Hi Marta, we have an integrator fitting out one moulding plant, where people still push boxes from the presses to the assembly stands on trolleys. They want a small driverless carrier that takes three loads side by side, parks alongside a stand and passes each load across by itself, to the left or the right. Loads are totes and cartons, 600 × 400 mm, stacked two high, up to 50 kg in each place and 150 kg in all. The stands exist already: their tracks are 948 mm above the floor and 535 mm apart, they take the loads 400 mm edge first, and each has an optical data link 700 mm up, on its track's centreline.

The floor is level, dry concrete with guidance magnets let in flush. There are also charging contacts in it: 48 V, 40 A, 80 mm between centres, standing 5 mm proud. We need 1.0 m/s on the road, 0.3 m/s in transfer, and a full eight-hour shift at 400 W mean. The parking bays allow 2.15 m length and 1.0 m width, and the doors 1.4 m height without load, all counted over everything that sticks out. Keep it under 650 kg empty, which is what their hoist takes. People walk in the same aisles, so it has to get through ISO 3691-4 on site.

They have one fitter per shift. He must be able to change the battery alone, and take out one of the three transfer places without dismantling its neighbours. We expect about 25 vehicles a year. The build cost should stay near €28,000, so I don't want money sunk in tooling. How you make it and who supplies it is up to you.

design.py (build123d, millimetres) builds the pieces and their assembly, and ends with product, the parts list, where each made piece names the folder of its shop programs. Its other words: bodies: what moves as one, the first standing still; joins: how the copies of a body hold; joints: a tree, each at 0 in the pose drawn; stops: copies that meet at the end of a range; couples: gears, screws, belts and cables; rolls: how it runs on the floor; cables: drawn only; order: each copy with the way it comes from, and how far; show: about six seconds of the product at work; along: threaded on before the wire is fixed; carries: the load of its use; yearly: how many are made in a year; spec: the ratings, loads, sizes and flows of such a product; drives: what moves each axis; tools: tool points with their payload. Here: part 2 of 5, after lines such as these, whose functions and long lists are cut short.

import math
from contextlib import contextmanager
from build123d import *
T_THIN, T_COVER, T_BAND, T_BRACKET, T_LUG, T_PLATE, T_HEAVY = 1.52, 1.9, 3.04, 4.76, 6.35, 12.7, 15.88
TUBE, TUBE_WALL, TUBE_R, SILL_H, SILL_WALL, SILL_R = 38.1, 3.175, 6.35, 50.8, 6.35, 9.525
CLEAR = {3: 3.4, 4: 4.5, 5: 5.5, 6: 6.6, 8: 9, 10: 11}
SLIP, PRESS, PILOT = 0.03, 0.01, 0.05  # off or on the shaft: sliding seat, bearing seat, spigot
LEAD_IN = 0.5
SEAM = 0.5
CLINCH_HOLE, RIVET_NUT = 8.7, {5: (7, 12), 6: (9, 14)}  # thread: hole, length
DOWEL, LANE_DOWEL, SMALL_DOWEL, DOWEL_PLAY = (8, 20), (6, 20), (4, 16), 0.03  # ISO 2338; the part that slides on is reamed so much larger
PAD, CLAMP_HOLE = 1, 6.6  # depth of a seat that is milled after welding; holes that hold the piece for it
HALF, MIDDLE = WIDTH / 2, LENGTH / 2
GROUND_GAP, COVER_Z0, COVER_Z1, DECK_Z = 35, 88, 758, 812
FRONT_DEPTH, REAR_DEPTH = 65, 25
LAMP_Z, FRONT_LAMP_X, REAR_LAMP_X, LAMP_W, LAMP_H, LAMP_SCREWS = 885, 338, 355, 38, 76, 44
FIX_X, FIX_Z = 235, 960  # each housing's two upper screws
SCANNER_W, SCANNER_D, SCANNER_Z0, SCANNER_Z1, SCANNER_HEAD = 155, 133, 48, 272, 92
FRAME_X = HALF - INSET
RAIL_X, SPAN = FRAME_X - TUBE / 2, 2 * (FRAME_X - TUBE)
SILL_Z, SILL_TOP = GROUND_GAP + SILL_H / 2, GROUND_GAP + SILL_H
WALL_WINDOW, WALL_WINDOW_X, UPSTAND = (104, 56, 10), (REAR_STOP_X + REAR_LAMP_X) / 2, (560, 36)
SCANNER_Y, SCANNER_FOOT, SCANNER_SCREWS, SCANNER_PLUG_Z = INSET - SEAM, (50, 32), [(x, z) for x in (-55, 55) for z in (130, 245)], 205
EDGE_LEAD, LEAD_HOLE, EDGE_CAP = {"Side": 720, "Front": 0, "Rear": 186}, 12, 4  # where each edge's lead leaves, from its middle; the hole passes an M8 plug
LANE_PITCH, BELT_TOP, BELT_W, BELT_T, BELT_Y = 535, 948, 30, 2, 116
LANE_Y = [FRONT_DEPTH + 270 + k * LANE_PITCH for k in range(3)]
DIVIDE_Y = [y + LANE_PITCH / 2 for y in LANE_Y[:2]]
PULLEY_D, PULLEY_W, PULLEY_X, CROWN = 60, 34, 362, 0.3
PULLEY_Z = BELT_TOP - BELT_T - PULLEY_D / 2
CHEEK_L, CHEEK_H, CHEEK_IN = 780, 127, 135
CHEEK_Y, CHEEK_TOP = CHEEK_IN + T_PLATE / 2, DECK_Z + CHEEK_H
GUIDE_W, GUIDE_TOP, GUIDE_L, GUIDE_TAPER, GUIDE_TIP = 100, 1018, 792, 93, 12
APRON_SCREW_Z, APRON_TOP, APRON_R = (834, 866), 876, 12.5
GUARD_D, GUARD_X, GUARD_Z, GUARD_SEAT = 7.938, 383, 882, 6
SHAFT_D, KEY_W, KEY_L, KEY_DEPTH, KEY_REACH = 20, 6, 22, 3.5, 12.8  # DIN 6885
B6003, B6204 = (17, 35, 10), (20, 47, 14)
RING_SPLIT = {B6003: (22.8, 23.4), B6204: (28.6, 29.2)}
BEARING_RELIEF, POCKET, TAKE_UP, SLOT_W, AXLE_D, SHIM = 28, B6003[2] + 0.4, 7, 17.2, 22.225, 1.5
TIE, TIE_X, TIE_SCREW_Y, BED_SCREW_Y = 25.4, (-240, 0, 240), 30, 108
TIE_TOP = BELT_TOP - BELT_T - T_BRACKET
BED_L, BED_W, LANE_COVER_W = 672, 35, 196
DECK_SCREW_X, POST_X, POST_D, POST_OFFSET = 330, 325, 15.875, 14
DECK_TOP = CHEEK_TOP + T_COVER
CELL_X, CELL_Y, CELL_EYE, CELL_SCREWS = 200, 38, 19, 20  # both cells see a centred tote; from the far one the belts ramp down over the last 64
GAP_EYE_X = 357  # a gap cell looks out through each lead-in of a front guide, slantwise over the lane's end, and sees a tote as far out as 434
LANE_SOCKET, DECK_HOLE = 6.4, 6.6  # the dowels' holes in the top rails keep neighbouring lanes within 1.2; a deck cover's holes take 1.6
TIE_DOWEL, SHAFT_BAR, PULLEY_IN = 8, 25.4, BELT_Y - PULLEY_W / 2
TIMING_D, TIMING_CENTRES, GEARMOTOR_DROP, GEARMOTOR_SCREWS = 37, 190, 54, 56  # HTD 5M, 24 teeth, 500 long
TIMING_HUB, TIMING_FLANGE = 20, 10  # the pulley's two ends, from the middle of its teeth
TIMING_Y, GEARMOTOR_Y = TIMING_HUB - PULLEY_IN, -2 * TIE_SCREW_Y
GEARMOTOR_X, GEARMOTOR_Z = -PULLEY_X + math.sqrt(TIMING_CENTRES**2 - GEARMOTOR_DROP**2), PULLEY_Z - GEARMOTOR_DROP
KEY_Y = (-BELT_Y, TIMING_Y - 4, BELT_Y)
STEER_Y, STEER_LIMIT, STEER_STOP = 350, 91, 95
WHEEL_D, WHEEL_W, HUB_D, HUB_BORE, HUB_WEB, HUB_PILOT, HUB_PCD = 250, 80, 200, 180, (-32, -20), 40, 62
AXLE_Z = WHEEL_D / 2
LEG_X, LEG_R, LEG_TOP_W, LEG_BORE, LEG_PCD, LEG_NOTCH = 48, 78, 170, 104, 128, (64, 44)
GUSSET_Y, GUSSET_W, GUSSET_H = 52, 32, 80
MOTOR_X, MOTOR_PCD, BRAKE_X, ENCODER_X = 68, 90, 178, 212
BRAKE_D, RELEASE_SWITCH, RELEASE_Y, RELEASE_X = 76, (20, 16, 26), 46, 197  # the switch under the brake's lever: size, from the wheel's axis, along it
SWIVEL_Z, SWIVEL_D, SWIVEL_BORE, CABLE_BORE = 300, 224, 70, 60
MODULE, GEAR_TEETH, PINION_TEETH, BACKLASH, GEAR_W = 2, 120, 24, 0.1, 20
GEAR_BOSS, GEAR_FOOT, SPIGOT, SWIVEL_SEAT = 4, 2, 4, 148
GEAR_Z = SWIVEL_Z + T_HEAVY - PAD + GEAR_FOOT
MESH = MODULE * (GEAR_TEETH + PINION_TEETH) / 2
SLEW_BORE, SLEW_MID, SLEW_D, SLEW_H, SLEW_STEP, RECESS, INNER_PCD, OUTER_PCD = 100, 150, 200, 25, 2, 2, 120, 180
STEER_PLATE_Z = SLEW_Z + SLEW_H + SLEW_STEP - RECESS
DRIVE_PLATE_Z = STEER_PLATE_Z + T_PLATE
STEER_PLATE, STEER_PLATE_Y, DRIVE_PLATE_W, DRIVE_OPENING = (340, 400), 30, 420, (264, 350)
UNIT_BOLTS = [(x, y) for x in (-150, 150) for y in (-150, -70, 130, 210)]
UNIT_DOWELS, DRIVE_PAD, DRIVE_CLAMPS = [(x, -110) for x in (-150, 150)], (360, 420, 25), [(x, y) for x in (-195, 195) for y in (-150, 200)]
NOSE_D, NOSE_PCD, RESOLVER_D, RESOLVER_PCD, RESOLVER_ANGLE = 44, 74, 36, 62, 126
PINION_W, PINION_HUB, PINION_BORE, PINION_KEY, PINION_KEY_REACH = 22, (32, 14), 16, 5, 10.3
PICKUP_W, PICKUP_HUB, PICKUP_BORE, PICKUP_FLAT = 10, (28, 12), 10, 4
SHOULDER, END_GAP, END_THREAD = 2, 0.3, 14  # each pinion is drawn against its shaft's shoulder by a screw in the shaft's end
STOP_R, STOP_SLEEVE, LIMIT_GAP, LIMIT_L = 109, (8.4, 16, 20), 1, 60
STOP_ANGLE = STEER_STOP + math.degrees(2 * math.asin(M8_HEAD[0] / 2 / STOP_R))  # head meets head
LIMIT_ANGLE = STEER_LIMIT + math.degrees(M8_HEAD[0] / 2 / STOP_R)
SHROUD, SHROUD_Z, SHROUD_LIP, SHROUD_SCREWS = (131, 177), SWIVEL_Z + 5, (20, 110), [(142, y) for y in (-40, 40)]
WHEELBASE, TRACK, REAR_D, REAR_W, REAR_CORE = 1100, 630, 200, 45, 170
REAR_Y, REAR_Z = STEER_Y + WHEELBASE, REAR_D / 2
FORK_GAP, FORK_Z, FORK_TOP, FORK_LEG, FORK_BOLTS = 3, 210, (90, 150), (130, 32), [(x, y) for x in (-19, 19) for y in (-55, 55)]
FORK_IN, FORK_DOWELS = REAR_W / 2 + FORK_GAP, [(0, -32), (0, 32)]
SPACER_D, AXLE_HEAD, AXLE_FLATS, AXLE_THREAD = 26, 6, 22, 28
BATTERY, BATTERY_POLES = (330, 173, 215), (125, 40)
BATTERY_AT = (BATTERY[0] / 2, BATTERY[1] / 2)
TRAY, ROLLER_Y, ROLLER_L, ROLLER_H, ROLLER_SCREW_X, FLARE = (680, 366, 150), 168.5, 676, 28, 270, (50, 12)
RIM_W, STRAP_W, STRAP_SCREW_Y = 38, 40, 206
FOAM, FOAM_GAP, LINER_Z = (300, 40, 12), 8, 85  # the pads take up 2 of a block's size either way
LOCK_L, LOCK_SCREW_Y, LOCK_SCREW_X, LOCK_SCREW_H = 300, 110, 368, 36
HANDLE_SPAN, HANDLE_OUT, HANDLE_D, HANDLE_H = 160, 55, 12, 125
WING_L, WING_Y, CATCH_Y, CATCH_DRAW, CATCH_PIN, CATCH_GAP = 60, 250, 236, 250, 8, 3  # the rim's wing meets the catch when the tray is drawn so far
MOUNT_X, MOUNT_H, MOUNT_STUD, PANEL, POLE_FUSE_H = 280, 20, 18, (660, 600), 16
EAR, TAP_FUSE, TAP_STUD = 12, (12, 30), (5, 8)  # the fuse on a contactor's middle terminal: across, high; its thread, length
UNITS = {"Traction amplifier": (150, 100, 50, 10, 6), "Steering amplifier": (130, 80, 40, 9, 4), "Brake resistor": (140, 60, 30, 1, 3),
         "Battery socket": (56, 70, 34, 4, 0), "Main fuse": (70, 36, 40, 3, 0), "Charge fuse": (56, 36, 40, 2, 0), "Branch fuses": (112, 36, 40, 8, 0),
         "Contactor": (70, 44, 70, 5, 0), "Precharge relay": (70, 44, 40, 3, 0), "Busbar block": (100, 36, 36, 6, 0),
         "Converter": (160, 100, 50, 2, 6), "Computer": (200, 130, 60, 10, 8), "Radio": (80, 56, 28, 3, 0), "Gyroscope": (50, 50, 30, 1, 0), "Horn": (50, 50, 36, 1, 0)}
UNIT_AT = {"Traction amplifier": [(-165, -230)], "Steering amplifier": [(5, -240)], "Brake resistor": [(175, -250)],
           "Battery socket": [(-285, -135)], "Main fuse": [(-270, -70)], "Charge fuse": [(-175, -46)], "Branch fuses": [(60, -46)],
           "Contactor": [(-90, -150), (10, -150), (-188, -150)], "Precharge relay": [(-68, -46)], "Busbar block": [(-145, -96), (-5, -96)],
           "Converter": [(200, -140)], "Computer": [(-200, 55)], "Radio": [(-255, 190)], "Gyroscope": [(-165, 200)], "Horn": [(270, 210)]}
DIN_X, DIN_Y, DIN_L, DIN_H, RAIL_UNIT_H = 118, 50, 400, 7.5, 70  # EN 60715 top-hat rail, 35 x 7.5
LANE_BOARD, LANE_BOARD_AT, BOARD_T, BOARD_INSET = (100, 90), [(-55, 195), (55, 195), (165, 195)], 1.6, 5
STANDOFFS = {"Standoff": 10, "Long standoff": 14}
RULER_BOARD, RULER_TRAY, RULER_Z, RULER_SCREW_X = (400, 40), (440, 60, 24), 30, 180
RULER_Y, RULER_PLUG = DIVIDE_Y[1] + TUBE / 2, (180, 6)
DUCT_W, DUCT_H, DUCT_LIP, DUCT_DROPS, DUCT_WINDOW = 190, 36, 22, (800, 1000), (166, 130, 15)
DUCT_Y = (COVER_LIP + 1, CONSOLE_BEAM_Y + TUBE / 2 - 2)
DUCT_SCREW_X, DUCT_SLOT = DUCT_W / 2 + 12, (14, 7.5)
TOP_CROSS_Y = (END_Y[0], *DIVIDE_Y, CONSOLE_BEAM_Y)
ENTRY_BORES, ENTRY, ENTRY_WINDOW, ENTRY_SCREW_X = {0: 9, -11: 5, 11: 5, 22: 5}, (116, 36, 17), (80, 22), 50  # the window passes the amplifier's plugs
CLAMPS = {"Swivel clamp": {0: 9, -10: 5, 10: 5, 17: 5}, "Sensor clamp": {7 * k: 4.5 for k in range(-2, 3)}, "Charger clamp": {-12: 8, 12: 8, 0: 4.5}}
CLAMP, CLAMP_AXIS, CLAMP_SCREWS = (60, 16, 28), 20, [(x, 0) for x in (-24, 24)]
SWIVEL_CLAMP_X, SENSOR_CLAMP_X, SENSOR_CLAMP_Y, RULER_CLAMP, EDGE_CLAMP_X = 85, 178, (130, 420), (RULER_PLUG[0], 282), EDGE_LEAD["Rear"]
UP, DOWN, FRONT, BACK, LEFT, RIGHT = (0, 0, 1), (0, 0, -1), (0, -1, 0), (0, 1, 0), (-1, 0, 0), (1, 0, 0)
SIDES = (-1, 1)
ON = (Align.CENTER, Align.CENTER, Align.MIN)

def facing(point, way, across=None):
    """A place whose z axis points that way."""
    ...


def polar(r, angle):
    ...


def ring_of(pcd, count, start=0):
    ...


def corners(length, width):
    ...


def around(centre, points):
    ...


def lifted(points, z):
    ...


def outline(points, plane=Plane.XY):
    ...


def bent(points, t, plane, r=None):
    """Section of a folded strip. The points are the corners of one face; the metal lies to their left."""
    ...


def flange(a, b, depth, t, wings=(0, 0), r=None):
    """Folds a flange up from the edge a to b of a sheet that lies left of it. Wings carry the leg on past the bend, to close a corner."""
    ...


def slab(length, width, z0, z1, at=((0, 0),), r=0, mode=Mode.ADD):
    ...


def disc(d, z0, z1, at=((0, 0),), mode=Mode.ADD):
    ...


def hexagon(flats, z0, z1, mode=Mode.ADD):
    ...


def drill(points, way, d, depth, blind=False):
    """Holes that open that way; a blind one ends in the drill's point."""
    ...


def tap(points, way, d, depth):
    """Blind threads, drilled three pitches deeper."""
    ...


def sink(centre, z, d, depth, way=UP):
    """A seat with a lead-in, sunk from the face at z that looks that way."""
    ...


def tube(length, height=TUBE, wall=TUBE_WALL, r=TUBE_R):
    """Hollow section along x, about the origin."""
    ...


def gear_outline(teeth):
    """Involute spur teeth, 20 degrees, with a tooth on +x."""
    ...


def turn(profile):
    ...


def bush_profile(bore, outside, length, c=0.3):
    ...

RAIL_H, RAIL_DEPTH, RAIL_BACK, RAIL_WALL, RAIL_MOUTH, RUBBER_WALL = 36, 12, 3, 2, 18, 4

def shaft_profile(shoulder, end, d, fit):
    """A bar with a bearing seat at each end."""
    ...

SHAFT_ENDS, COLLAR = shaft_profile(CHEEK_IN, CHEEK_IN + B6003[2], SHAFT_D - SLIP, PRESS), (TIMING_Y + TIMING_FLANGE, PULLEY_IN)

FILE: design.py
DRIVE_SHAFT = [*SHAFT_ENDS[:6], ((SHAFT_D - SLIP) / 2, COLLAR[0]), (SHAFT_BAR / 2 - LEAD_IN, COLLAR[0]), (SHAFT_BAR / 2, COLLAR[0] + LEAD_IN),
               (SHAFT_BAR / 2, COLLAR[1] - LEAD_IN), (SHAFT_BAR / 2 - LEAD_IN, COLLAR[1]), ((SHAFT_D - SLIP) / 2, COLLAR[1]), *SHAFT_ENDS[6:]]
IDLER_AXLE = shaft_profile(PULLEY_IN, CHEEK_IN + T_PLATE, AXLE_D, -SLIP)  # the rings that stand still slide on
KEY_FLOOR = SHAFT_D / 2 - KEY_DEPTH


def make_drive_shaft():
    with BuildPart() as shaft:
        turn(DRIVE_SHAFT)
        with BuildSketch(Plane.YZ.offset(KEY_FLOOR)):
            with Locations(*[(0, y) for y in KEY_Y]):
                SlotOverall(KEY_L, KEY_W, rotation=90)
        extrude(amount=KEY_W, mode=Mode.SUBTRACT)
    return shaft.part


def make_idler_axle():
    with BuildPart() as axle:
        turn(IDLER_AXLE)
        drill([(SHAFT_D / 2, 0, s * CHEEK_Y) for s in SIDES], RIGHT, 6, SHAFT_D)
    return axle.part


def pulley_profile(inside):
    r, w = PULLEY_D / 2, PULLEY_W / 2
    half = [(r, w / 2), (r - CROWN, w - LEAD_IN), (r - CROWN - LEAD_IN, w), *inside]
    return [(x, -z) for x, z in half[::-1]] + half


DRIVE_PULLEY = pulley_profile([(SHAFT_D / 2 + LEAD_IN, PULLEY_W / 2), (SHAFT_D / 2, PULLEY_W / 2 - LEAD_IN)])
IDLER_SEAT = B6003[1] / 2 - PRESS
IDLER = pulley_profile([(IDLER_SEAT + LEAD_IN, PULLEY_W / 2), (IDLER_SEAT, PULLEY_W / 2 - LEAD_IN), (IDLER_SEAT, PULLEY_W / 2 - B6003[2]), (BEARING_RELIEF / 2, PULLEY_W / 2 - B6003[2])])


def make_drive_pulley():
    with BuildPart() as pulley:
        turn(DRIVE_PULLEY)
        slab(KEY_REACH, KEY_W, -PULLEY_W / 2, PULLEY_W / 2, [(KEY_REACH / 2, 0)], mode=Mode.SUBTRACT)
        drill([(-PULLEY_D / 2, 0, 0)], LEFT, 6, PULLEY_D / 2)
    return pulley.part


def make_idler():
    with BuildPart() as idler:
        turn(IDLER)
    return idler.part


BED_Y = CHEEK_IN - 1 - BED_W / 2
BED_HOLES = [(x, BED_SCREW_Y - BED_Y) for x in TIE_X]
FLAT_HEAD = 11.2  # ISO 10642 M5


def make_belt_bed():
    with BuildPart() as bed:
        slab(BED_L, BED_W, -T_BRACKET, 0, r=3)
        with Locations(*BED_HOLES):
            CounterSinkHole(CLEAR[5] / 2, FLAT_HEAD / 2, counter_sink_angle=90)
    return bed.part


GUARD_L = 2 * (CHEEK_IN + GUARD_SEAT) - SEAM


def make_guard_rod():
    with BuildPart() as rod:
        Cylinder(GUARD_D / 2, GUARD_L)
    return rod.part


def make_lane_cover():
    """Lies between the belts and rolls down round both shafts; the origin is on the tie bars."""
    r = TIE_TOP - PULLEY_Z
    x, skirt = PULLEY_X + r + T_THIN, -r - 22
    with BuildPart() as cover:
        extrude(bent([(x, skirt), (x, T_THIN), (-x, T_THIN), (-x, skirt)], T_THIN, Plane.XZ, r), LANE_COVER_W / 2, both=True)
        drill([(x, s * TIE_SCREW_Y, T_THIN) for x in TIE_X[::2] for s in SIDES], UP, CLEAR[5], T_THIN)
    return cover.part


def make_apron():
    """Closes a lane's end under the belts; the origin is on the deck."""
    x, roll, low, ear = CHEEK_IN + T_PLATE, CHEEK_IN - 1.5, 2, APRON_SCREW_Z[1] - DECK_Z + 7
    knee = APRON_TOP - DECK_Z - APRON_R - T_THIN
    half = [(x, low), (x, ear), (roll + 2, ear), (roll + 2, knee - 2), (roll, knee - 2), (roll, knee)]
    with BuildPart() as apron:
        extrude(outline(half + [(-a, b) for a, b in half[::-1]]), T_THIN, dir=UP)
        flange((roll, knee), (-roll, knee), APRON_R + 14, T_THIN, r=APRON_R)
        drill([(s * CHEEK_Y, z - DECK_Z, 0) for s in SIDES for z in APRON_SCREW_Z], DOWN, CLEAR[5], T_THIN)
    return apron.part


def make_motor_bracket():
    """Hangs under two tie bars"""
    axis = GEARMOTOR_Z - TIE_TOP + TIE
    with BuildPart() as bracket:
        extrude(bent([(TIE_SCREW_Y + 15, 0), (-T_BAND, 0), (-T_BAND, axis - 42)], T_BAND, Plane.YZ.offset(TIE_X[0] - 20)), TIE_X[1] - TIE_X[0] + 40, dir=RIGHT)
        with BuildSketch():
            with Locations(*[(x, TIE_SCREW_Y) for x in TIE_X[:2]]):
                SlotCenterToCenter(12, CLEAR[5])  # for tensioning the toothed belt
        extrude(amount=-T_BAND, mode=Mode.SUBTRACT)
        drill([(GEARMOTOR_X, 0, axis)], BACK, 24, T_BAND)
        drill([(GEARMOTOR_X + x, 0, axis + z) for x, z in corners(GEARMOTOR_SCREWS, GEARMOTOR_SCREWS)], BACK, CLEAR[6], T_BAND)
    return bracket.part


DECK_EDGE, DECK_SCREW_Y = LANE_PITCH / 2 - CHEEK_IN - SEAM, LANE_PITCH / 2 - CHEEK_Y
WALL_GAP = LANE_Y[0] - LANE_PITCH / 2 - FRONT_DEPTH
GUIDE_LEAD = math.atan2((GUIDE_W - GUIDE_TIP) / 2 - T_THIN, GUIDE_TAPER)
GAP_EYE_Y = GUIDE_TIP / 2 - T_THIN + (GUIDE_L / 2 - GAP_EYE_X) * math.tan(GUIDE_LEAD) + 2 * T_THIN / math.cos(GUIDE_LEAD)
CELL_BACK = GUIDE_W / 2 - CELL_Y
# Each cell's window in the guide's face, seen from the middle of the divider; the cell looks along its y
LOAD_EYES = [Pos(s * CELL_X, GUIDE_W / 2) for s in SIDES]
GAP_EYES = [Pos(s * GAP_EYE_X, GAP_EYE_Y) * Rot(0, 0, -s * math.degrees(GUIDE_LEAD)) for s in SIDES]
CELLS = [eye * Pos(0, -CELL_BACK) for eye in LOAD_EYES + GAP_EYES]
CELL_HOLES = [(cell * Pos(k * CELL_SCREWS / 2, 0)).position for cell in CELLS for k in SIDES]


def deck_cover(back):
    """Drawn upside down, from y = back over the next cheek; a skirt closes each end."""
    x, side = CHEEK_L / 2 - T_COVER, LANE_PITCH / 2 - CHEEK_IN - T_PLATE - 1
    near = max(back, -side)
    with BuildPart() as cover:
        extrude(outline([(-x, near), (x, near), (x, side), (-x, side)]), T_COVER, dir=UP)
        slab(2 * x - 6, DECK_EDGE - back, 0, T_COVER, [(0, (DECK_EDGE + back) / 2)])
        flange((x, near), (x, side), DECK_TOP - DECK_Z, T_COVER)
        flange((-x, side), (-x, near), DECK_TOP - DECK_Z, T_COVER)
        for x, y, d in ((DECK_SCREW_X, DECK_SCREW_Y, DECK_HOLE), (POST_X, POST_OFFSET, CLEAR[5])):
            drill([(s * x, k * y, 0) for s in SIDES for k in SIDES if k * y > back], DOWN, d, T_COVER)
        drill(CELL_HOLES, DOWN, CLEAR[3], T_COVER)
        drill([cell.position for cell in CELLS], DOWN, LEAD_HOLE, T_COVER)
    return cover.part


def make_deck_cover():
    return deck_cover(-DECK_EDGE)


def make_end_deck_cover():
    """An upstand inside the guide steadies the end wall"""
    (length, height), root = UPSTAND, 2 * T_COVER - WALL_GAP
    with BuildPart() as cover:
        add(deck_cover(SEAM - WALL_GAP))
        slab(length + 2 * T_COVER, 10, 0, T_COVER, [(0, root - 5)], mode=Mode.SUBTRACT)
        extrude(bent([(root + 1, T_COVER), (-WALL_GAP, T_COVER), (-WALL_GAP, -height)], T_COVER, Plane.YZ), length / 2, both=True)
        drill([(s * FIX_X, -WALL_GAP, DECK_TOP - FIX_Z) for s in SIDES], FRONT, CLINCH_HOLE, T_COVER)
    return cover.part


def guide(eyes):
    """Drawn upside down: a flat top whose flange tapers to a lead-in at each end."""
    x, y, depth = GUIDE_L / 2, GUIDE_W / 2 - 2 * T_THIN, GUIDE_TOP - DECK_TOP - SEAM
    edge = [(x, GUIDE_TIP / 2 - T_THIN), (x - GUIDE_TAPER, y), (GUIDE_TAPER - x, y), (-x, GUIDE_TIP / 2 - T_THIN)]
    with BuildPart() as part:
        # A divider is two guides back to back, as no punch reaches into a closed tip
        extrude(outline(edge + [(-x, 0), (x, 0)]), T_THIN, dir=UP)
        for a, b in zip(edge, edge[1:]):
            relief = (Vector(*b) - Vector(*a)).normalized() * T_THIN / 2
            flange(Vector(*a) + relief, Vector(*b) - relief, depth, T_THIN)
        drill([(s * POST_X, POST_OFFSET, 0) for s in SIDES], DOWN, CLEAR[5], T_THIN)
        for eye in eyes:
            drill([(eye * Pos(0, 0, GUIDE_TOP - DECK_TOP - CELL_EYE)).position], Plane(eye).y_dir, 11.5, T_THIN)
    return part.part


def make_front_guide():
    return guide(eyes=LOAD_EYES + GAP_EYES)


def make_rear_guide():
    return guide(eyes=[])


POST_L = GUIDE_TOP - T_THIN - DECK_TOP


def make_guide_post():
    with BuildPart() as post:
        Cylinder(POST_D / 2, POST_L, align=ON)
        tap([(0, 0, POST_L)], UP, 5, 10)
        tap([(0, 0, 0)], DOWN, 5, 10)
    return post.part


# ================================================================ steering and traction
INNER_BOLTS, OUTER_BOLTS, LEG_BOLTS, HUB_BOLTS = ring_of(INNER_PCD, 8, 22.5), ring_of(OUTER_PCD, 8, 22.5), ring_of(LEG_PCD, 6), ring_of(HUB_PCD, 6)
PINION_AT, RESOLVER_AT = polar(MESH, 90), polar(MESH, RESOLVER_ANGLE)
NOSE_BOLTS, RESOLVER_BOLTS = ring_of(NOSE_PCD, 4, 45), ring_of(RESOLVER_PCD, 3, 90)
STOP_AT, LIMIT_AT = ([polar(STOP_R, -90 + s * angle) for s in SIDES] for angle in (STOP_ANGLE, LIMIT_ANGLE))


SWIVEL_CLAMPS = ring_of(SWIVEL_D - 20, 4)


def swivel_disc_blank():
    with BuildPart() as swivel:
        disc(SWIVEL_D, 0, T_HEAVY)
        disc(SWIVEL_BORE, 0, T_HEAVY, mode=Mode.SUBTRACT)
        drill(lifted(INNER_BOLTS, T_HEAVY), UP, 8, T_HEAVY)
        drill(lifted(SWIVEL_CLAMPS, T_HEAVY), UP, CLAMP_HOLE, T_HEAVY)
        tap([(SWIVEL_CLAMP_X, across, 0) for across, _ in CLAMP_SCREWS], DOWN, 4, 8.5)
    return swivel.part


def make_swivel_disc():
    with BuildPart() as swivel:
        add(swivel_disc_blank())
        disc(SWIVEL_SEAT, T_HEAVY - PAD, T_HEAVY, mode=Mode.SUBTRACT)  # flat seat of the ring gear
        sink((0, 0), T_HEAVY - PAD, SWIVEL_BORE, 2 * LEAD_IN)
    return swivel.part


def make_swivel_leg():
    """The origin is on the wheel's axis."""
    top = SWIVEL_Z - AXLE_Z
    with BuildPart() as leg:
        with BuildSketch():
            with BuildLine():
                Polyline((LEG_R, 0), (LEG_TOP_W / 2, top), (-LEG_TOP_W / 2, top), (-LEG_R, 0))
                ThreePointArc((-LEG_R, 0), (0, -LEG_R), (LEG_R, 0))
            make_face()
            with Locations((0, top)):
                RectangleRounded(LEG_NOTCH[0], 2 * LEG_NOTCH[1], 12, mode=Mode.SUBTRACT)  # cable way
        extrude(amount=T_HEAVY)
        sink((0, 0), T_HEAVY, LEG_BORE, T_HEAVY)
        drill(lifted(LEG_BOLTS, T_HEAVY), UP, CLEAR[8], T_HEAVY)
    return leg.part


def make_gusset():
    with BuildPart() as gusset:
        extrude(outline([(8, 0), (GUSSET_W, 0), (GUSSET_W, -8), (8, -GUSSET_H), (0, -GUSSET_H), (0, -8)]), T_LUG, dir=UP)
    return gusset.part


GEAR_R, PINION_R = (MODULE * (teeth + 2) / 2 for teeth in (GEAR_TEETH, PINION_TEETH))
GEAR_TOP = GEAR_W + GEAR_BOSS
GEAR_LOW = -GEAR_FOOT - SPIGOT
RING_GEAR = [(CABLE_BORE / 2, GEAR_LOW + 1), (CABLE_BORE / 2 + 1, GEAR_LOW), ((SWIVEL_BORE - PILOT) / 2 - LEAD_IN, GEAR_LOW), ((SWIVEL_BORE - PILOT) / 2, GEAR_LOW + LEAD_IN),
             ((SWIVEL_BORE - PILOT) / 2, -GEAR_FOOT), (SWIVEL_SEAT / 2 - 2, -GEAR_FOOT), (SWIVEL_SEAT / 2 - 2, 0),
             (GEAR_R, 0), (GEAR_R, GEAR_W), (SLEW_MID / 2 - 3, GEAR_W), (SLEW_MID / 2 - 3, GEAR_TOP), ((SLEW_BORE - PILOT) / 2, GEAR_TOP),
             ((SLEW_BORE - PILOT) / 2, GEAR_TOP + SPIGOT - LEAD_IN), ((SLEW_BORE - PILOT) / 2 - LEAD_IN, GEAR_TOP + SPIGOT), (CABLE_BORE / 2 + 1, GEAR_TOP + SPIGOT),
             (CABLE_BORE / 2, GEAR_TOP + SPIGOT - 1)]


def hub_profile(bore, r, width, hub):
    d, top = hub[0], width + hub[1]
    return [(bore / 2, LEAD_IN), (bore / 2 + LEAD_IN, 0), (r, 0), (r, width), (d / 2, width), (d / 2, top - LEAD_IN), (d / 2 - LEAD_IN, top), (bore / 2 + LEAD_IN, top), (bore / 2, top - LEAD_IN)]


PINION, PICKUP = hub_profile(PINION_BORE, PINION_R, PINION_W, PINION_HUB), hub_profile(PICKUP_BORE, PINION_R, PICKUP_W, PICKUP_HUB)


def gear(profile, teeth, width):
    """The teeth on a turned blank."""
    extrude(gear_outline(teeth), width, dir=UP)
    disc(MODULE * (teeth - 5), 0, width, mode=Mode.SUBTRACT)
    turn([(min(r, MODULE * (teeth / 2 - 2)), z) for r, z in profile])


def make_ring_gear():
    with BuildPart() as ring:
        gear(RING_GEAR, GEAR_TEETH, GEAR_W)
        drill(lifted(INNER_BOLTS, GEAR_TOP), UP, CLEAR[8], GEAR_TOP + GEAR_FOOT)
        drill([(0, -STOP_R, GEAR_W)], UP, 8, GEAR_W)
    return ring.part


def make_steering_pinion():
    with BuildPart() as pinion:
        gear(PINION, PINION_TEETH, PINION_W)
        slab(PINION_KEY_REACH, PINION_KEY, 0, PINION_W + PINION_HUB[1], [(PINION_KEY_REACH / 2, 0)], mode=Mode.SUBTRACT)
        drill([(-PINION_HUB[0] / 2, 0, PINION_W + PINION_HUB[1] / 2)], LEFT, 5, PINION_HUB[0] / 2)
    return pinion.part


def make_encoder_pinion():
    with BuildPart() as pinion:
        gear(PICKUP, PINION_TEETH, PICKUP_W)
        drill([(-PICKUP_HUB[0] / 2, 0, PICKUP_W + PICKUP_HUB[1] / 2)], LEFT, 4, PICKUP_HUB[0] / 2)
    return pinion.part


STEER_BORES, RECESS_D = [((0, 0), SWIVEL_BORE), (PINION_AT, NOSE_D), (RESOLVER_AT, RESOLVER_D)], SLEW_D + PILOT
SHROUD_TAPS = [(s * x, y) for s in SIDES for x, y in SHROUD_SCREWS]


def steering_plate_blank():
    with BuildPart() as plate:
        slab(*STEER_PLATE, 0, T_PLATE, [(0, STEER_PLATE_Y)], r=12)
        for centre, d in STEER_BORES:
            sink(centre, T_PLATE, d, T_PLATE)
        for points, d in ((OUTER_BOLTS, CLEAR[8]), (UNIT_BOLTS, 10), (STOP_AT + LIMIT_AT + UNIT_DOWELS, 8), (around(PINION_AT, NOSE_BOLTS) + SHROUD_TAPS, 5), (around(RESOLVER_AT, RESOLVER_BOLTS), 4)):
            drill(lifted(points, T_PLATE), UP, d, T_PLATE)
    return plate.part


def make_steering_plate():
    with BuildPart() as plate:
        add(steering_plate_blank())
        sink((0, 0), 0, RECESS_D, RECESS, DOWN)  # centres the slewing ring
    return plate.part


def make_gear_guard():
    """One half of the box round the steering gears; the origin is on the steering axis, under its floor."""
    (x, y), t, height = SHROUD, T_THIN, STEER_PLATE_Z - SHROUD_Z
    a, b = x - 2 * t, y - 2 * t
    with BuildPart() as guard:
        extrude(outline([(SEAM, -b), (a, -b), (a, b), (SEAM, b)]), t, dir=UP)
        flange((SEAM, -b), (a, -b), height - SEAM, t, wings=(0, t - 0.2))
        flange((a, b), (SEAM, b), height - SEAM, t, wings=(t - 0.2, 0))
        flange((a, -b), (a, b), height - 2 * t - 1, t, wings=(t - 0.2, t - 0.2))
        extrude(bent([(x, height - 10), (x, height - t), (x + SHROUD_LIP[0], height - t)], t, Plane.XZ), SHROUD_LIP[1] / 2, both=True)
        disc(SWIVEL_D + 8, 0, t, mode=Mode.SUBTRACT)
        drill(lifted(SHROUD_SCREWS, height), UP, CLEAR[5], t)
    return guard.part


# ================================================================ rear wheels
def make_fork_top():
    with BuildPart() as top:
        slab(*FORK_TOP, 0, T_PLATE, r=8)
        drill(lifted(FORK_BOLTS, T_PLATE), UP, 10, T_PLATE)
        drill(lifted(FORK_DOWELS, T_PLATE), UP, DOWEL[0], T_PLATE)
    return top.part


def make_fork_leg():
    (width, r), top = FORK_LEG, FORK_Z - REAR_Z
    with BuildPart() as leg:
        with BuildSketch():
            with BuildLine():
                Polyline((r, 0), (width / 2, top), (-width / 2, top), (-r, 0))
                ThreePointArc((-r, 0), (0, -r), (r, 0))
            make_face()
        extrude(amount=T_LUG)
        drill([(0, 0, T_LUG)], UP, B6204[0], T_LUG)  # reamed through both legs after welding
    return leg.part


AXLE_SHANK, AXLE_R = 2 * (FORK_IN + T_LUG) - 2, (B6204[0] - SLIP) / 2
AXLE_END = AXLE_SHANK + AXLE_THREAD
AXLE_RELIEF = (13, 3.15)  # across, wide
REAR_AXLE = [(0, -AXLE_HEAD), (SPACER_D / 2 - LEAD_IN, -AXLE_HEAD), (SPACER_D / 2, LEAD_IN - AXLE_HEAD), (SPACER_D / 2, 0), (AXLE_R, 0), (AXLE_R, AXLE_SHANK - LEAD_IN),
             (AXLE_R - LEAD_IN, AXLE_SHANK), (8, AXLE_SHANK), (8, AXLE_END - 1.5), (6.5, AXLE_END), (0, AXLE_END)]


def make_rear_axle():
    with BuildPart() as axle:
        turn(REAR_AXLE)
        disc(16, AXLE_SHANK, AXLE_SHANK + AXLE_RELIEF[1], mode=Mode.SUBTRACT)
        disc(AXLE_RELIEF[0], AXLE_SHANK, AXLE_SHANK + AXLE_RELIEF[1])
        slab(10, SPACER_D, -AXLE_HEAD, 0, [(s * (AXLE_FLATS / 2 + 5), 0) for s in SIDES], mode=Mode.SUBTRACT)
    return axle.part


INNER_SPACER, OUTER_SPACER = (bush_profile(B6204[0] + 0.5, SPACER_D, length) for length in (REAR_W - 2 * B6204[2], FORK_GAP))


def make_inner_spacer():
    with BuildPart() as spacer:
        turn(INNER_SPACER)
    return spacer.part


def make_outer_spacer():
    with BuildPart() as spacer:
        turn(OUTER_SPACER)
    return spacer.part


# ================================================================ supply and controls
WING_X = CATCH_DRAW - RAIL_X + CATCH_PIN / 2 + WING_L / 2
STRAP_TOP = T_BAND + BATTERY[2] + FOAM_GAP


def make_battery_tray():
    """A box with a rim along each side for the straps. The wing on the rear rim meets the catch, and strikes a post if the tray comes the wrong way round."""
    (length, width, height), t = TRAY, T_BAND
    x, y = length / 2 - 2 * t, width / 2 - 2 * t
    with BuildPart() as box:
        slab(2 * x, 2 * y, 0, t)
        for s in SIDES:
            flange((s * x, -s * y), (s * x, s * y), height, t, wings=(t - 0.2, t - 0.2))
            side = [(y - 1, 0), (width / 2, 0), (width / 2, height - t), (width / 2 + RIM_W, height - t)]
            extrude(bent(side, t, Plane((0, 0, 0), x_dir=(0, s, 0), z_dir=(s, 0, 0))), x, both=True)
            drill([(k * BATTERY_AT[0], s * STRAP_SCREW_Y, height) for k in SIDES], UP, CLINCH_HOLE, t)
            drill([(-length / 2, s * LOCK_SCREW_Y, LOCK_SCREW_H)], LEFT, CLINCH_HOLE, t)
            drill([(-length / 2, s * HANDLE_SPAN / 2, HANDLE_H)], LEFT, CLEAR[6], t)
        slab(WING_L, WING_Y - STRAP_SCREW_Y, height - t, height, [(WING_X, (WING_Y + STRAP_SCREW_Y) / 2)], r=3)
    return box.part


def make_battery_strap():
    """Its screws draw it down onto the rims, and so squeeze the pad on two blocks."""
    y, foot = TRAY[1] / 2, TRAY[2]
    half = [(y + RIM_W, foot), (y - T_BAND, foot), (y - T_BAND, STRAP_TOP)]
    with BuildPart() as strap:
        extrude(bent([(-a, b) for a, b in half] + half[::-1], T_BAND, Plane.YZ), STRAP_W / 2, both=True)
        drill([(0, s * STRAP_SCREW_Y, foot) for s in SIDES], DOWN, 7.5, T_BAND)
    return strap.part


def make_battery_pad():
    with BuildPart() as pad:
        slab(*FOAM[:2], 0, FOAM[2])
    return pad.part


CATCH_REACH = DIVIDE_Y[1] - TUBE / 2 - MIDDLE - CATCH_Y


def make_catch_plate():
    """A flat bar from the post to the catch at the origin."""
    with BuildPart() as bar:
        slab(TUBE - 2 * TUBE_R, CATCH_REACH + 13, 0, T_LUG, [(0, (CATCH_REACH - 13) / 2)])
        drill([(0, 0, T_LUG)], UP, 12, T_LUG)
    return bar.part


def make_tray_keeper():
    """Lies over the tray's front rim from post to post. The drawn tray tips 1 degree before it meets it, and its wing stays 5 deep behind the catch."""
    with BuildPart() as keeper:
        tube(2 * FRAME_X)
    return keeper.part


def make_locking_bar():
    """The origin is on the base rail, against the tray's end."""
    high, out = ROLLER_H + LOCK_SCREW_H, LOCK_SCREW_X - TRAY[0] / 2
    with BuildPart() as bar:
        extrude(bent([(0, high + 20), (0, 0), (out + 12, 0)], T_BAND, Plane.XZ), LOCK_L / 2, both=True)
        drill([(0, s * LOCK_SCREW_Y, high) for s in SIDES], LEFT, 7.5, T_BAND)
        drill([(out, s * LOCK_SCREW_Y, 0) for s in SIDES], DOWN, 7.5, T_BAND)
    return bar.part


def unit_screws(name):
    length, width = UNITS[name][:2]
    return corners(length + EAR, width - 20) if width >= 80 else [(s * (length + EAR) / 2, 0) for s in SIDES]


LANE_BOARD_HOLES = corners(*(size - 2 * BOARD_INSET for size in LANE_BOARD))
RULER_HOLES = [(k * (RULER_BOARD[0] / 2 - BOARD_INSET) / 3, s * (RULER_BOARD[1] / 2 - BOARD_INSET)) for k in (-3, -1, 1, 3) for s in SIDES]
DIN_SCREWS = [(DIN_X + s * (DIN_L / 2 - 12), DIN_Y) for s in SIDES]
PANEL_MOUNTS = corners(2 * MOUNT_X, LANE_PITCH)
STANDOFF_D = 4.2


def make_electrical_plate():
    with BuildPart() as plate:
        slab(*PANEL, -T_LUG, 0, r=8)
        drill(lifted(PANEL_MOUNTS, 0), UP, CLEAR[6], T_LUG)
        drill(lifted([p for name, spots in UNIT_AT.items() for spot in spots for p in around(spot, unit_screws(name))] + DIN_SCREWS + around(RULER_CLAMP, CLAMP_SCREWS), 0), UP, 4, T_LUG)
        drill(lifted([p for spot in LANE_BOARD_AT for p in around(spot, LANE_BOARD_HOLES)], 0), UP, STANDOFF_D, T_LUG)
    return plate.part

def make_cable_tray():
    x = DUCT_W / 2
    with BuildPart() as duct:
        hat = [(-x - DUCT_LIP, 0), (T_THIN - x, 0), (T_THIN - x, -DUCT_H), (x - T_THIN, -DUCT_H), (x - T_THIN, 0), (x + DUCT_LIP, 0)]
        extrude(bent(hat[::-1], T_THIN, Plane.XZ.offset(-DUCT_Y[0])), DUCT_Y[1] - DUCT_Y[0], dir=BACK)
        drill([(s * DUCT_SCREW_X, TOP_CROSS_Y[0], 0) for s in SIDES], UP, DUCT_SLOT[1], T_THIN)
        with BuildSketch():
            with Locations(*[(s * DUCT_SCREW_X, y) for s in SIDES for y in TOP_CROSS_Y[1:]]):
                SlotOverall(*DUCT_SLOT, rotation=90)  # these take up the welded frame's error
        extrude(amount=-T_THIN, mode=Mode.SUBTRACT)
        slab(*DUCT_WINDOW[:2], -DUCT_H - T_THIN, -DUCT_H, [(0, y) for y in DUCT_DROPS], r=DUCT_WINDOW[2], mode=Mode.SUBTRACT)
        slab(*ENTRY_WINDOW, -DUCT_H - T_THIN, -DUCT_H, [(0, STEER_Y)], r=3, mode=Mode.SUBTRACT)
        drill([(s * ENTRY_SCREW_X, STEER_Y, -DUCT_H) for s in SIDES], UP, CLEAR[4], T_THIN)
    return duct.part


def make_ruler_tray():
    """An aluminium pan, so that the floor magnets are seen through it; the origin is under the board's middle."""
    (length, width, lip), t = RULER_TRAY, T_COVER
    rim = [(i * (length / 2 - 2 * t), j * (width / 2 - 2 * t)) for i, j in ((-1, -1), (1, -1), (1, 1), (-1, 1))]
    with BuildPart() as part:
        extrude(outline(rim), t, dir=UP)
        for a, b, height in zip(rim, rim[1:] + rim[:1], (SILL_TOP - 8 - RULER_Z, lip, lip, lip)):
            flange(a, b, height, t, wings=(t - 0.2, t - 0.2))
        drill([(s * RULER_SCREW_X, -width / 2, SILL_Z - RULER_Z) for s in SIDES], FRONT, CLEAR[6], t)
        drill(lifted(RULER_HOLES, 0), DOWN, STANDOFF_D, t)
    return part.part


def make_ruler_potting():
    """Poured over the programmed board and its plug, with the pan's corners taped. The room of the board's parts is left as one block"""
    (length, width, lip), t, under = RULER_TRAY, T_COVER, STANDOFFS["Standoff"]
    with BuildPart() as resin:
        slab(length - 2 * t, width - 2 * t, t, lip - 0.5)
        fillet(resin.edges().group_by(Axis.Z)[0], t)
        slab(*RULER_BOARD, under - 2.5, under + BOARD_T + 9.5, mode=Mode.SUBTRACT)
        disc(STANDOFF_D, t, under, RULER_HOLES, mode=Mode.SUBTRACT)
        disc(4.5, under, lip, [RULER_PLUG], mode=Mode.SUBTRACT)
    return resin.part


def board(size, holes):
    with BuildPart() as part:
        slab(*size, 0, BOARD_T)
        drill(lifted(holes, BOARD_T), UP, 3.2, BOARD_T)
    return part.part


def make_lane_board():
    return board(LANE_BOARD, LANE_BOARD_HOLES)


def make_ruler_board():
    return board(RULER_BOARD, RULER_HOLES)


# ================================================================ standard parts
CAP = {3: (5.5, 2.5), 4: (7, 3), 5: (8.5, 4), 6: (10, 5), 8: (13, 6), 10: (16, 8)}  # head, key
BUTTON = {4: (7.6, 2.2, 2.5), 5: (9.5, 2.75, 3), 6: (10.5, 3.3, 4)}  # head, height, key


def shank(d, length):
    c = min(0.12 * d, 0.6)
    return [(0, -length), (d / 2 - c, -length), (d / 2, c - length)]


def make_cap_screw(d, length):
    head, key = CAP[d]
    with BuildPart() as screw:
        turn([*shank(d, length), (d / 2, 0), (head / 2, 0), (head / 2, 0.9 * d), (head / 2 - 0.08 * d, d), (0, d)])
        hexagon(key, 0.45 * d, d, Mode.SUBTRACT)
    return screw.part


def make_button_screw(d, length):
    head, height, key = BUTTON[d]
    with BuildPart() as screw:
        with BuildSketch(Plane.XZ):
            with BuildLine():
                Polyline((0.7 * key, height), (0, height), *shank(d, length), (d / 2, 0), (head / 2, 0), (head / 2, 0.15 * height))
                RadiusArc((0.7 * key, height), (head / 2, 0.15 * height), 0.55 * head)
            make_face()
        revolve(axis=Axis.Z)
        hexagon(key, 0.4 * height, height, Mode.SUBTRACT)
    return screw.part


def make_flat_screw(d, length):
    with BuildPart() as screw:
        turn([*shank(d, length), (d / 2, -0.62 * d), (1.12 * d, 0), (0, 0)])
        hexagon(0.6 * d, -0.44 * d, 0, Mode.SUBTRACT)
    return screw.part


def make_set_screw(d, length):
    with BuildPart() as screw:
        turn([*shank(d, length), (d / 2, 0), (0, 0)])
        hexagon(d / 2, -0.39 * length, 0, Mode.SUBTRACT)
    return screw.part


def make_cover_screw(length):
    with BuildPart() as screw:
        turn([*shank(6, length), (3, 0), (12, 0), (12, 2), (10, 4), (0, 4)])
        hexagon(4, 1, 4, Mode.SUBTRACT)
    return screw.part


def make_ring(bore, outside, width):
    """Washers, shims, spacers, standoffs and bearing rings."""
    with BuildPart() as part:
        disc(outside, 0, width)
        disc(bore, 0, width, mode=Mode.SUBTRACT)
    return part.part


def make_inner_ring(size):
    return make_ring(size[0], RING_SPLIT[size][0], size[2])


def make_outer_ring(size):
    return make_ring(RING_SPLIT[size][1], size[1], size[2])


def make_axle_nut():
    with BuildPart() as nut:
        hexagon(24, 0, 14.8)
        turn([(0, 14.8), (11.3, 14.8), (9.6, 19.6), (0, 19.6)])
        disc(16, 0, 19.6, mode=Mode.SUBTRACT)
    return nut.part


def make_clinch_nut():
    with BuildPart() as nut:
        turn([(3, -0.9), (CLINCH_HOLE / 2, -0.9), (CLINCH_HOLE / 2, 0), (5.5, 0), (5.5, 4), (3, 4)])
    return nut.part


def make_rivet_nut(d):
    """Flush headed; its thin neck, which bulges behind the tube's wall when set, is drawn as a plain sleeve"""
    hole, length = RIVET_NUT[d]
    with BuildPart() as nut:
        turn([(d / 2, -length), (hole / 2, -length), (hole / 2, 0), (d / 2, 0)])
    return nut.part


def make_thin_nut():
    with BuildPart() as nut:
        hexagon(13, 0, 4)
        disc(8, 0, 4, mode=Mode.SUBTRACT)
    return nut.part


def make_dowel(d, length):
    with BuildPart() as pin:
        Cylinder(d / 2, length, align=ON)
        chamfer(pin.edges().filter_by(GeomType.CIRCLE), d / 10)
    return pin.part


def make_lead_bush():
    """Lines the way of a safety edge's lead through rail and sill. Its slit, by which it goes round the lead, is left out"""
    with BuildPart() as bush:
        disc(LEAD_HOLE + 3, 0, 1.5)
        disc(LEAD_HOLE, -RAIL_BACK - TUBE - 3, 0)
        drill([(0, 0, 1.5)], UP, 4.5, 2 * TUBE)
    return bush.part


def make_cable_entry():
    """A split frame whose slit inserts grip leads that already have their plugs, drawn as one"""
    with BuildPart() as entry:
        slab(*ENTRY[:2], 0, ENTRY[2], r=3)
        for x, d in ENTRY_BORES.items():
            drill([(x, 0, 0)], DOWN, d, ENTRY[2])
        drill([(s * ENTRY_SCREW_X, 0, ENTRY[2]) for s in SIDES], UP, 4, 12)
    return entry.part


def make_cable_clamp(name):
    """Both halves of a split block, drawn as one"""
    length, width, height = CLAMP
    with BuildPart() as clamp:
        slab(length, width, 0, height, r=2)
        for x, d in CLAMPS[name].items():
            drill([(x, width / 2, CLAMP_AXIS)], BACK, d, width)
        drill(lifted(CLAMP_SCREWS, height), UP, CLEAR[4], height)
    return clamp.part


def make_grommet(window, t):
    """A rubber U round the edge of a window in a sheet that lies from z = 0 to t."""
    (length, width, r), wall, lap = window, 1.5, 4
    with BuildPart() as grommet:
        slab(length + 2 * lap, width + 2 * lap, -wall, t + wall, r=r + lap)
        slab(length + 2 * lap, width + 2 * lap, 0, t, mode=Mode.SUBTRACT)
        slab(length, width, 0, t, r=r)
        slab(length - 2 * wall, width - 2 * wall, -wall, t + wall, r=r - wall, mode=Mode.SUBTRACT)
    return grommet.part


def make_key():
    with BuildPart() as key:
        with BuildSketch():
            SlotOverall(KEY_L, KEY_W)
        extrude(amount=KEY_W)
    return key.part


# ================================================================ bought drive parts
def band(centres, d, t, width):
    with BuildPart() as belt:
        with BuildSketch():
            SlotCenterToCenter(centres, d + 2 * t)
            SlotCenterToCenter(centres, d, mode=Mode.SUBTRACT)
        extrude(amount=width / 2, both=True)
    return belt.part


def make_belt():
    return band(2 * PULLEY_X, PULLEY_D, BELT_T, BELT_W)


def make_toothed_belt():
    """Belt and pulleys are drawn without their teeth"""
    return band(TIMING_CENTRES, TIMING_D, 2.2, 15)


TIMING_SET_Z, OUTPUT_D = -15, 14


def make_toothed_pulley(bore, key, reach):
    r = TIMING_D / 2
    with BuildPart() as pulley:
        turn([(bore / 2, -TIMING_HUB), (16, -TIMING_HUB), (16, -TIMING_FLANGE), (r + 2.5, -TIMING_FLANGE), (r + 2.5, -8.5), (r, -8.5), (r, 8.5), (r + 2.5, 8.5),
              (r + 2.5, TIMING_FLANGE), (bore / 2, TIMING_FLANGE)])
        slab(reach, key, -TIMING_HUB, TIMING_FLANGE, [(reach / 2, 0)], mode=Mode.SUBTRACT)
        drill([(-16, 0, TIMING_SET_Z)], LEFT, 5, 16)
    return pulley.part


WORM_AT, WORM_MOTOR, OUTPUT_Z = (30, 33), (65, 134), TIMING_Y - GEARMOTOR_Y


def make_lane_gearmotor():
    """Worm gear case and motor; the origin is on the output axis, in the mounting face."""
    with BuildPart() as case:
        slab(80, 80, 0, 66, r=6)
        with Locations(facing((34, *WORM_AT), RIGHT)):
            Cylinder(WORM_MOTOR[0] / 2, WORM_MOTOR[1], align=ON)
        disc(58, 8, 58, mode=Mode.SUBTRACT)
        disc(OUTPUT_D + 2 * SHOULDER + 0.1, 0, 8, mode=Mode.SUBTRACT)
        drill(lifted(corners(GEARMOTOR_SCREWS, GEARMOTOR_SCREWS), 0), DOWN, 6, 12)
    return case.part


def make_lane_gearmotor_output():
    with BuildPart() as output:
        disc(57.8, 8.1, 57.9)
        disc(OUTPUT_D + 2 * SHOULDER, OUTPUT_Z + TIMING_FLANGE, 8.1)
        disc(OUTPUT_D - SLIP, OUTPUT_Z - TIMING_HUB, 0)
        slab(5, 5, OUTPUT_Z - 17, OUTPUT_Z + 7, [(6.5, 0)])
    return output.part


def make_slewing_inner():
    with BuildPart() as inner:
        add(make_ring(SLEW_BORE, SLEW_MID - 0.1, SLEW_H))
        drill(lifted(INNER_BOLTS, SLEW_H), UP, CLEAR[8], SLEW_H)
        drill(lifted(INNER_BOLTS, SLEW_H), UP, 14.5, 8.5)
    return inner.part


def make_slewing_outer():
    with BuildPart() as outer:
        add(make_ring(SLEW_MID, SLEW_D, SLEW_H))
        drill(lifted(OUTER_BOLTS, SLEW_H), UP, 8, SLEW_H)
        with Locations(*[facing((x, y, SLEW_H / 2), (x, y, 0)) for x, y in ring_of(SLEW_D - 2, 4, 45)]):
            Cylinder(4, 5, align=ON)  # grease nipples
            Cylinder(3, 11, align=ON)
    return outer.part


PINION_Z, PICKUP_Z = GEAR_Z - 1, GEAR_Z + GEAR_W - PICKUP_W
PINION_END, PICKUP_END = (z + END_GAP - DRIVE_PLATE_Z for z in (PINION_Z, PICKUP_Z))


def make_steering_gear_case():
    bore = PINION_BORE / 2 + SHOULDER + 0.05
    with BuildPart() as case:
        turn([(bore, -25), ((NOSE_D - PILOT) / 2, -25), ((NOSE_D - PILOT) / 2, 0), (43, 0), (43, 8), (30, 8), (30, 70), (5, 70), (5, 50), (25, 50), (25, 10), (bore, 10)])
        drill(lifted(NOSE_BOLTS, 8), UP, CLEAR[5], 8)
    return case.part


def make_steering_gear_output():
    with BuildPart() as output:
        disc(49.8, 10.1, 49.9)
        disc(PINION_BORE + 2 * SHOULDER, PINION_END - END_GAP + PINION_W + PINION_HUB[1], 10.1)
        disc(PINION_BORE - SLIP, PINION_END, 0)
        slab(PINION_KEY, PINION_KEY, PINION_END + 3, PINION_END + 31, [(PINION_BORE / 2 - 0.5, 0)])
        drill([(0, 0, PINION_END)], DOWN, 5, END_THREAD)
    return output.part


def make_steering_stator():
    with BuildPart() as stator:
        turn([(4.05, 70), (28.5, 70), (28.5, 160), (4.05, 160), (4.05, 154), (16, 154), (16, 76), (4.05, 76)])
        slab(22, 18, 130, 160, [(36, 0)], r=2)
    return stator.part


def make_steering_rotor():
    with BuildPart() as rotor:
        turn([(0, 50.1), (4, 50.1), (4, 77), (15.5, 77), (15.5, 153), (4, 153), (4, 168), (11, 168), (11, 171), (0, 171)])
    return rotor.part


def make_steering_motor_encoder():
    with BuildPart() as encoder:
        disc(44, 160, 182)
        disc(26, 160, 176, mode=Mode.SUBTRACT)
    return encoder.part


def make_angle_encoder():
    bore = PICKUP_BORE / 2 + SHOULDER + 0.05
    with BuildPart() as encoder:
        turn([(bore, -24), ((RESOLVER_D - PILOT) / 2, -24), ((RESOLVER_D - PILOT) / 2, 0), (36, 0), (36, 5), (24, 5), (24, 48), (7, 48), (7, 60), (0, 60), (0, 20), (15, 20), (15, 10), (bore, 10)])
        drill(lifted(RESOLVER_BOLTS, 5), UP, CLEAR[4], 5)
    return encoder.part


def make_angle_encoder_shaft():
    shoulder = PICKUP_END - END_GAP + PICKUP_W + PICKUP_HUB[1]
    with BuildPart() as shaft:
        disc(29.8, 10.1, 19.9)
        disc(PICKUP_BORE + 2 * SHOULDER, shoulder, 10.1)
        disc(PICKUP_BORE - SLIP, PICKUP_END, 0)
        slab(2, PICKUP_BORE, PICKUP_END, shoulder, [(-PICKUP_FLAT - 1, 0)], mode=Mode.SUBTRACT)
        drill([(0, 0, PICKUP_END)], DOWN, 4, END_THREAD)
    return shaft.part


def make_limit_switch():
    with BuildPart() as switch:
        disc(8, 0, LIMIT_L - 10)
        disc(6.4, LIMIT_L - 10, LIMIT_L)
    return switch.part


MOTOR_BOLTS = ring_of(MOTOR_PCD, 4, 45)
MOTOR_SHAFT, SUN_FLOOR = 19, 34


def make_wheel_gear_case():
    """Planetary gearbox with its two tapered roller bearings and lip seal; z runs along the wheel's axis from its middle."""
    pilot = (LEG_BORE - PILOT) / 2
    with BuildPart() as case:
        turn([(42, -8), (50, -8), (50, LEG_X - 12), (73, LEG_X - 12), (73, LEG_X), (pilot, LEG_X), (pilot, MOTOR_X), (35, MOTOR_X), (35, MOTOR_X - 4), (15, MOTOR_X - 4), (15, 30), (42, 30)])
        drill(lifted(LEG_BOLTS, LEG_X), UP, 8, 12)
        drill(lifted(MOTOR_BOLTS, MOTOR_X), UP, 6, 14)
    return case.part


def make_wheel_gear_output():
    pilot = (HUB_PILOT - PILOT) / 2
    with BuildPart() as output:
        turn([(0, HUB_WEB[1] - 6), (pilot, HUB_WEB[1] - 6), (pilot, HUB_WEB[1]), (41.95, HUB_WEB[1]), (41.95, 29.9), (0, 29.9)])
        drill(lifted(HUB_BOLTS, HUB_WEB[1]), DOWN, 8, 16)
    return output.part


def make_wheel_gear_sun():
    with BuildPart() as sun:
        disc(29.8, 30.1, 62)
        disc(MOTOR_SHAFT, SUN_FLOOR, 62, mode=Mode.SUBTRACT)
        slab(12.3, KEY_W, SUN_FLOOR, 62, [(12.3 / 2, 0)], mode=Mode.SUBTRACT)
    return sun.part


def make_traction_stator():
    with BuildPart() as stator:
        slab(80, 80, MOTOR_X, MOTOR_X + 10, r=6)
        disc(70 - PILOT, MOTOR_X - 3, MOTOR_X)
        disc(74, MOTOR_X + 10, BRAKE_X)
        slab(26, 26, 137, 163, [(0, 46)], r=2)
        disc(44, MOTOR_X + 12, BRAKE_X - 12, mode=Mode.SUBTRACT)
        disc(MOTOR_SHAFT + 0.1, MOTOR_X - 3, MOTOR_X + 12, mode=Mode.SUBTRACT)
        disc(12.1, BRAKE_X - 12, BRAKE_X, mode=Mode.SUBTRACT)
        drill(lifted(MOTOR_BOLTS, MOTOR_X + 10), UP, CLEAR[6], 10)
    return stator.part


def make_traction_rotor():
    keyed, seat, tail = (MOTOR_SHAFT - SLIP) / 2, 6, 4
    with BuildPart() as rotor:
        turn([(0, SUN_FLOOR), (keyed, SUN_FLOOR), (keyed, MOTOR_X + 13), (21.5, MOTOR_X + 13), (21.5, BRAKE_X - 13), (seat, BRAKE_X - 13), (seat, BRAKE_X + 14),
              (tail, BRAKE_X + 14), (tail, ENCODER_X + 14), (0, ENCODER_X + 14)])
        slab(KEY_W, KEY_W, 38, 38 + KEY_L, [(9, 0)])
    return rotor.part


def make_brake():
    with BuildPart() as brake:
        turn([(28, BRAKE_X), (BRAKE_D / 2, BRAKE_X), (BRAKE_D / 2, ENCODER_X), (7, ENCODER_X), (7, BRAKE_X + 9), (28, BRAKE_X + 9)])
        slab(14, 10, 188, 202, [(-10, 39)], r=1)
    return brake.part


def make_brake_lever():
    """The hand release: a yoke on the brake's back, whose handle latches over. It is reached with the right cover off."""
    with BuildPart() as lever:
        with BuildSketch(Plane.XY.offset(ENCODER_X)):
            Circle(36)
            Circle(29, mode=Mode.SUBTRACT)
            Rectangle(100, 100, align=(Align.MAX, Align.CENTER), mode=Mode.SUBTRACT)
        extrude(amount=5)
        slab(60, 10, ENCODER_X, ENCODER_X + 5, [(62, 0)])
        with Locations((96, 0, ENCODER_X + 2.5)):
            Sphere(10)
    return lever.part


def make_release_switch():
    """Sits on the brake's rim. The lever holds its plunger in, and its two contacts shut, only while it lies home."""
    length, width, height = RELEASE_SWITCH
    with BuildPart() as switch:
        slab(length, width, RELEASE_X - height / 2, RELEASE_X + height / 2, [(RELEASE_Y, 0)], r=1)
        disc(BRAKE_D, BRAKE_X, ENCODER_X, mode=Mode.SUBTRACT)
        disc(5, RELEASE_X, ENCODER_X, [(RELEASE_Y + 4, 0)])
    return switch.part


def make_traction_encoder():
    with BuildPart() as encoder:
        turn([(16, ENCODER_X), (26.5, ENCODER_X), (26.5, ENCODER_X + 3), (19, ENCODER_X + 3), (19, ENCODER_X + 22), (0, ENCODER_X + 22), (0, ENCODER_X + 16), (16, ENCODER_X + 16)])
        slab(10, 16, ENCODER_X + 6, ENCODER_X + 18, [(10, 20)], r=1)
        disc(32, ENCODER_X, ENCODER_X + 16, mode=Mode.SUBTRACT)
    return encoder.part


def tyre(bore, d, width):
    with BuildPart() as part:
        with BuildSketch(Plane.XZ) as section:
            with Locations(((bore + d) / 4, 0)):
                Rectangle((d - bore) / 2, width)
            fillet(section.vertices().group_by(Axis.X)[-1], 6)
        revolve(axis=Axis.Z)
    return part.part


def make_drive_tyre():
    return tyre(HUB_D, WHEEL_D, WHEEL_W)


def make_wheel_hub():
    r, w, web = HUB_D / 2, WHEEL_W / 2, HUB_WEB
    with BuildPart() as hub:
        turn([(HUB_PILOT / 2, web[0]), (HUB_BORE / 2, web[0]), (HUB_BORE / 2, -w), (r, -w), (r, w), (HUB_BORE / 2, w), (HUB_BORE / 2, web[1]),
              (HUB_PILOT / 2 + LEAD_IN, web[1]), (HUB_PILOT / 2, web[1] - LEAD_IN)])
        drill(lifted(HUB_BOLTS, web[0]), DOWN, CLEAR[8], web[1] - web[0])
    return hub.part


def make_rear_tyre():
    return tyre(REAR_CORE, REAR_D, REAR_W)


def make_rear_wheel():
    r, w, seat = REAR_CORE / 2, REAR_W / 2, B6204[1] / 2 - PRESS / 2
    half = [(r, w), (r - 7, w), (r - 10, 5), (38, 5), (34, w), (seat, w), (seat, w - B6204[2]), (20, w - B6204[2])]
    with BuildPart() as wheel:
        turn([(x, -z) for x, z in half[::-1]] + half)
    return wheel.part


# ================================================================ bought sensors, controls and supply
SCANNER_H, SCANNER_NOSE, SCANNER_SPINE = SCANNER_Z1 - SCANNER_Z0, 66, 132


def make_scanner():
    """Head, spine and foot of the laser scanner; the origin is at the bottom of its back."""
    x, neck = SCANNER_W / 2, SCANNER_H - SCANNER_HEAD
    with BuildPart() as scanner:
        head = [(x, 0), (-x, 0), (-x, 35 - SCANNER_D), (32 - x, -SCANNER_D), (x - 32, -SCANNER_D), (x, 35 - SCANNER_D)]
        extrude(outline(head, Plane.XY.offset(neck)), SCANNER_HEAD, dir=UP)
        chamfer(scanner.edges().group_by(Axis.Z)[-1].filter_by(lambda e: e.center().Y < -1), 9)
        slab(SCANNER_SPINE, 18, 0, neck, [(0, -9)])
        slab(2 * SCANNER_NOSE, SCANNER_NOSE + 6, 0, 12, [(0, -SCANNER_NOSE / 2 - 3)])
        disc(2 * SCANNER_NOSE, 0, 12, [(0, -SCANNER_NOSE - 6)])
        with Locations(facing((0, 0, SCANNER_PLUG_Z - SCANNER_Z0), BACK)):
            Cylinder(10, 16, align=ON)
        drill([(x, 0, z - SCANNER_Z0) for x, z in SCANNER_SCREWS], BACK, 6, 10)
    return scanner.part


def make_scanner_window():
    neck, centre = SCANNER_H - SCANNER_HEAD, SCANNER_NOSE + 6
    with BuildPart() as window:
        with Locations((0, -centre)):
            add(Solid.revolve(outline([(0, 12), (61, 12), (61, 24), (46, 34), (53, neck - 14), (59, neck - 14), (59, neck), (0, neck)], Plane.XZ).face(), 360, Axis.Z))
        slab(SCANNER_W - 8, centre, 12, neck, [(0, -centre / 2)])
        slab(SCANNER_SPINE, 18, 0, neck, [(0, -9)], mode=Mode.SUBTRACT)
    return window.part


def make_sonar():
    with BuildPart() as sonar:
        turn([(0, -40), (15, -40), (15, 0), (25, 0), (25, 3), (23, 5), (14, 5), (14, 3.5), (0, 3.5)])
    return sonar.part


def make_lock_nut(d):
    with BuildPart() as nut:
        hexagon(d + 6, 0, 6)
        disc(d, 0, 6, mode=Mode.SUBTRACT)
    return nut.part


def make_lamp():
    with BuildPart() as lamp:
        with BuildSketch():
            Ellipse(LAMP_W / 2, LAMP_H / 2)
        extrude(amount=6)
        disc(10, -8, 0)
        drill([(0, s * LAMP_SCREWS / 2, 0) for s in SIDES], DOWN, 3, 5.2)
    return lamp.part


def make_lamp_lens():
    with BuildPart() as lens:
        for z, less in ((6, 4), (10, 8)):
            with BuildSketch(Plane.XY.offset(z)):
                Ellipse(LAMP_W / 2 - less, LAMP_H / 2 - less - 2)
        loft()
    return lens.part


BARREL, ISOLATOR_BARREL, ISOLATOR_L = 42, 14, 60


def make_stop_collar():
    with BuildPart() as collar:
        turn([(0, -BARREL), (11, -BARREL), (11, 0), (16, 0), (16, 11), (14, 14), (0, 14)])
    return collar.part


def make_stop_button():
    with BuildPart() as button:
        turn([(0, 14), (11, 14), (11, 22), (20, 26), (20, 38), (0, 38)])
        fillet(button.edges().group_by(Axis.Z)[-1], 6)
    return button.part


def make_push_button():
    with BuildPart() as button:
        turn([(0, -BARREL), (11, -BARREL), (11, 0), (15, 0), (15, 8), (13, 10), (11.5, 10), (11.5, 12), (0, 12)])
    return button.part
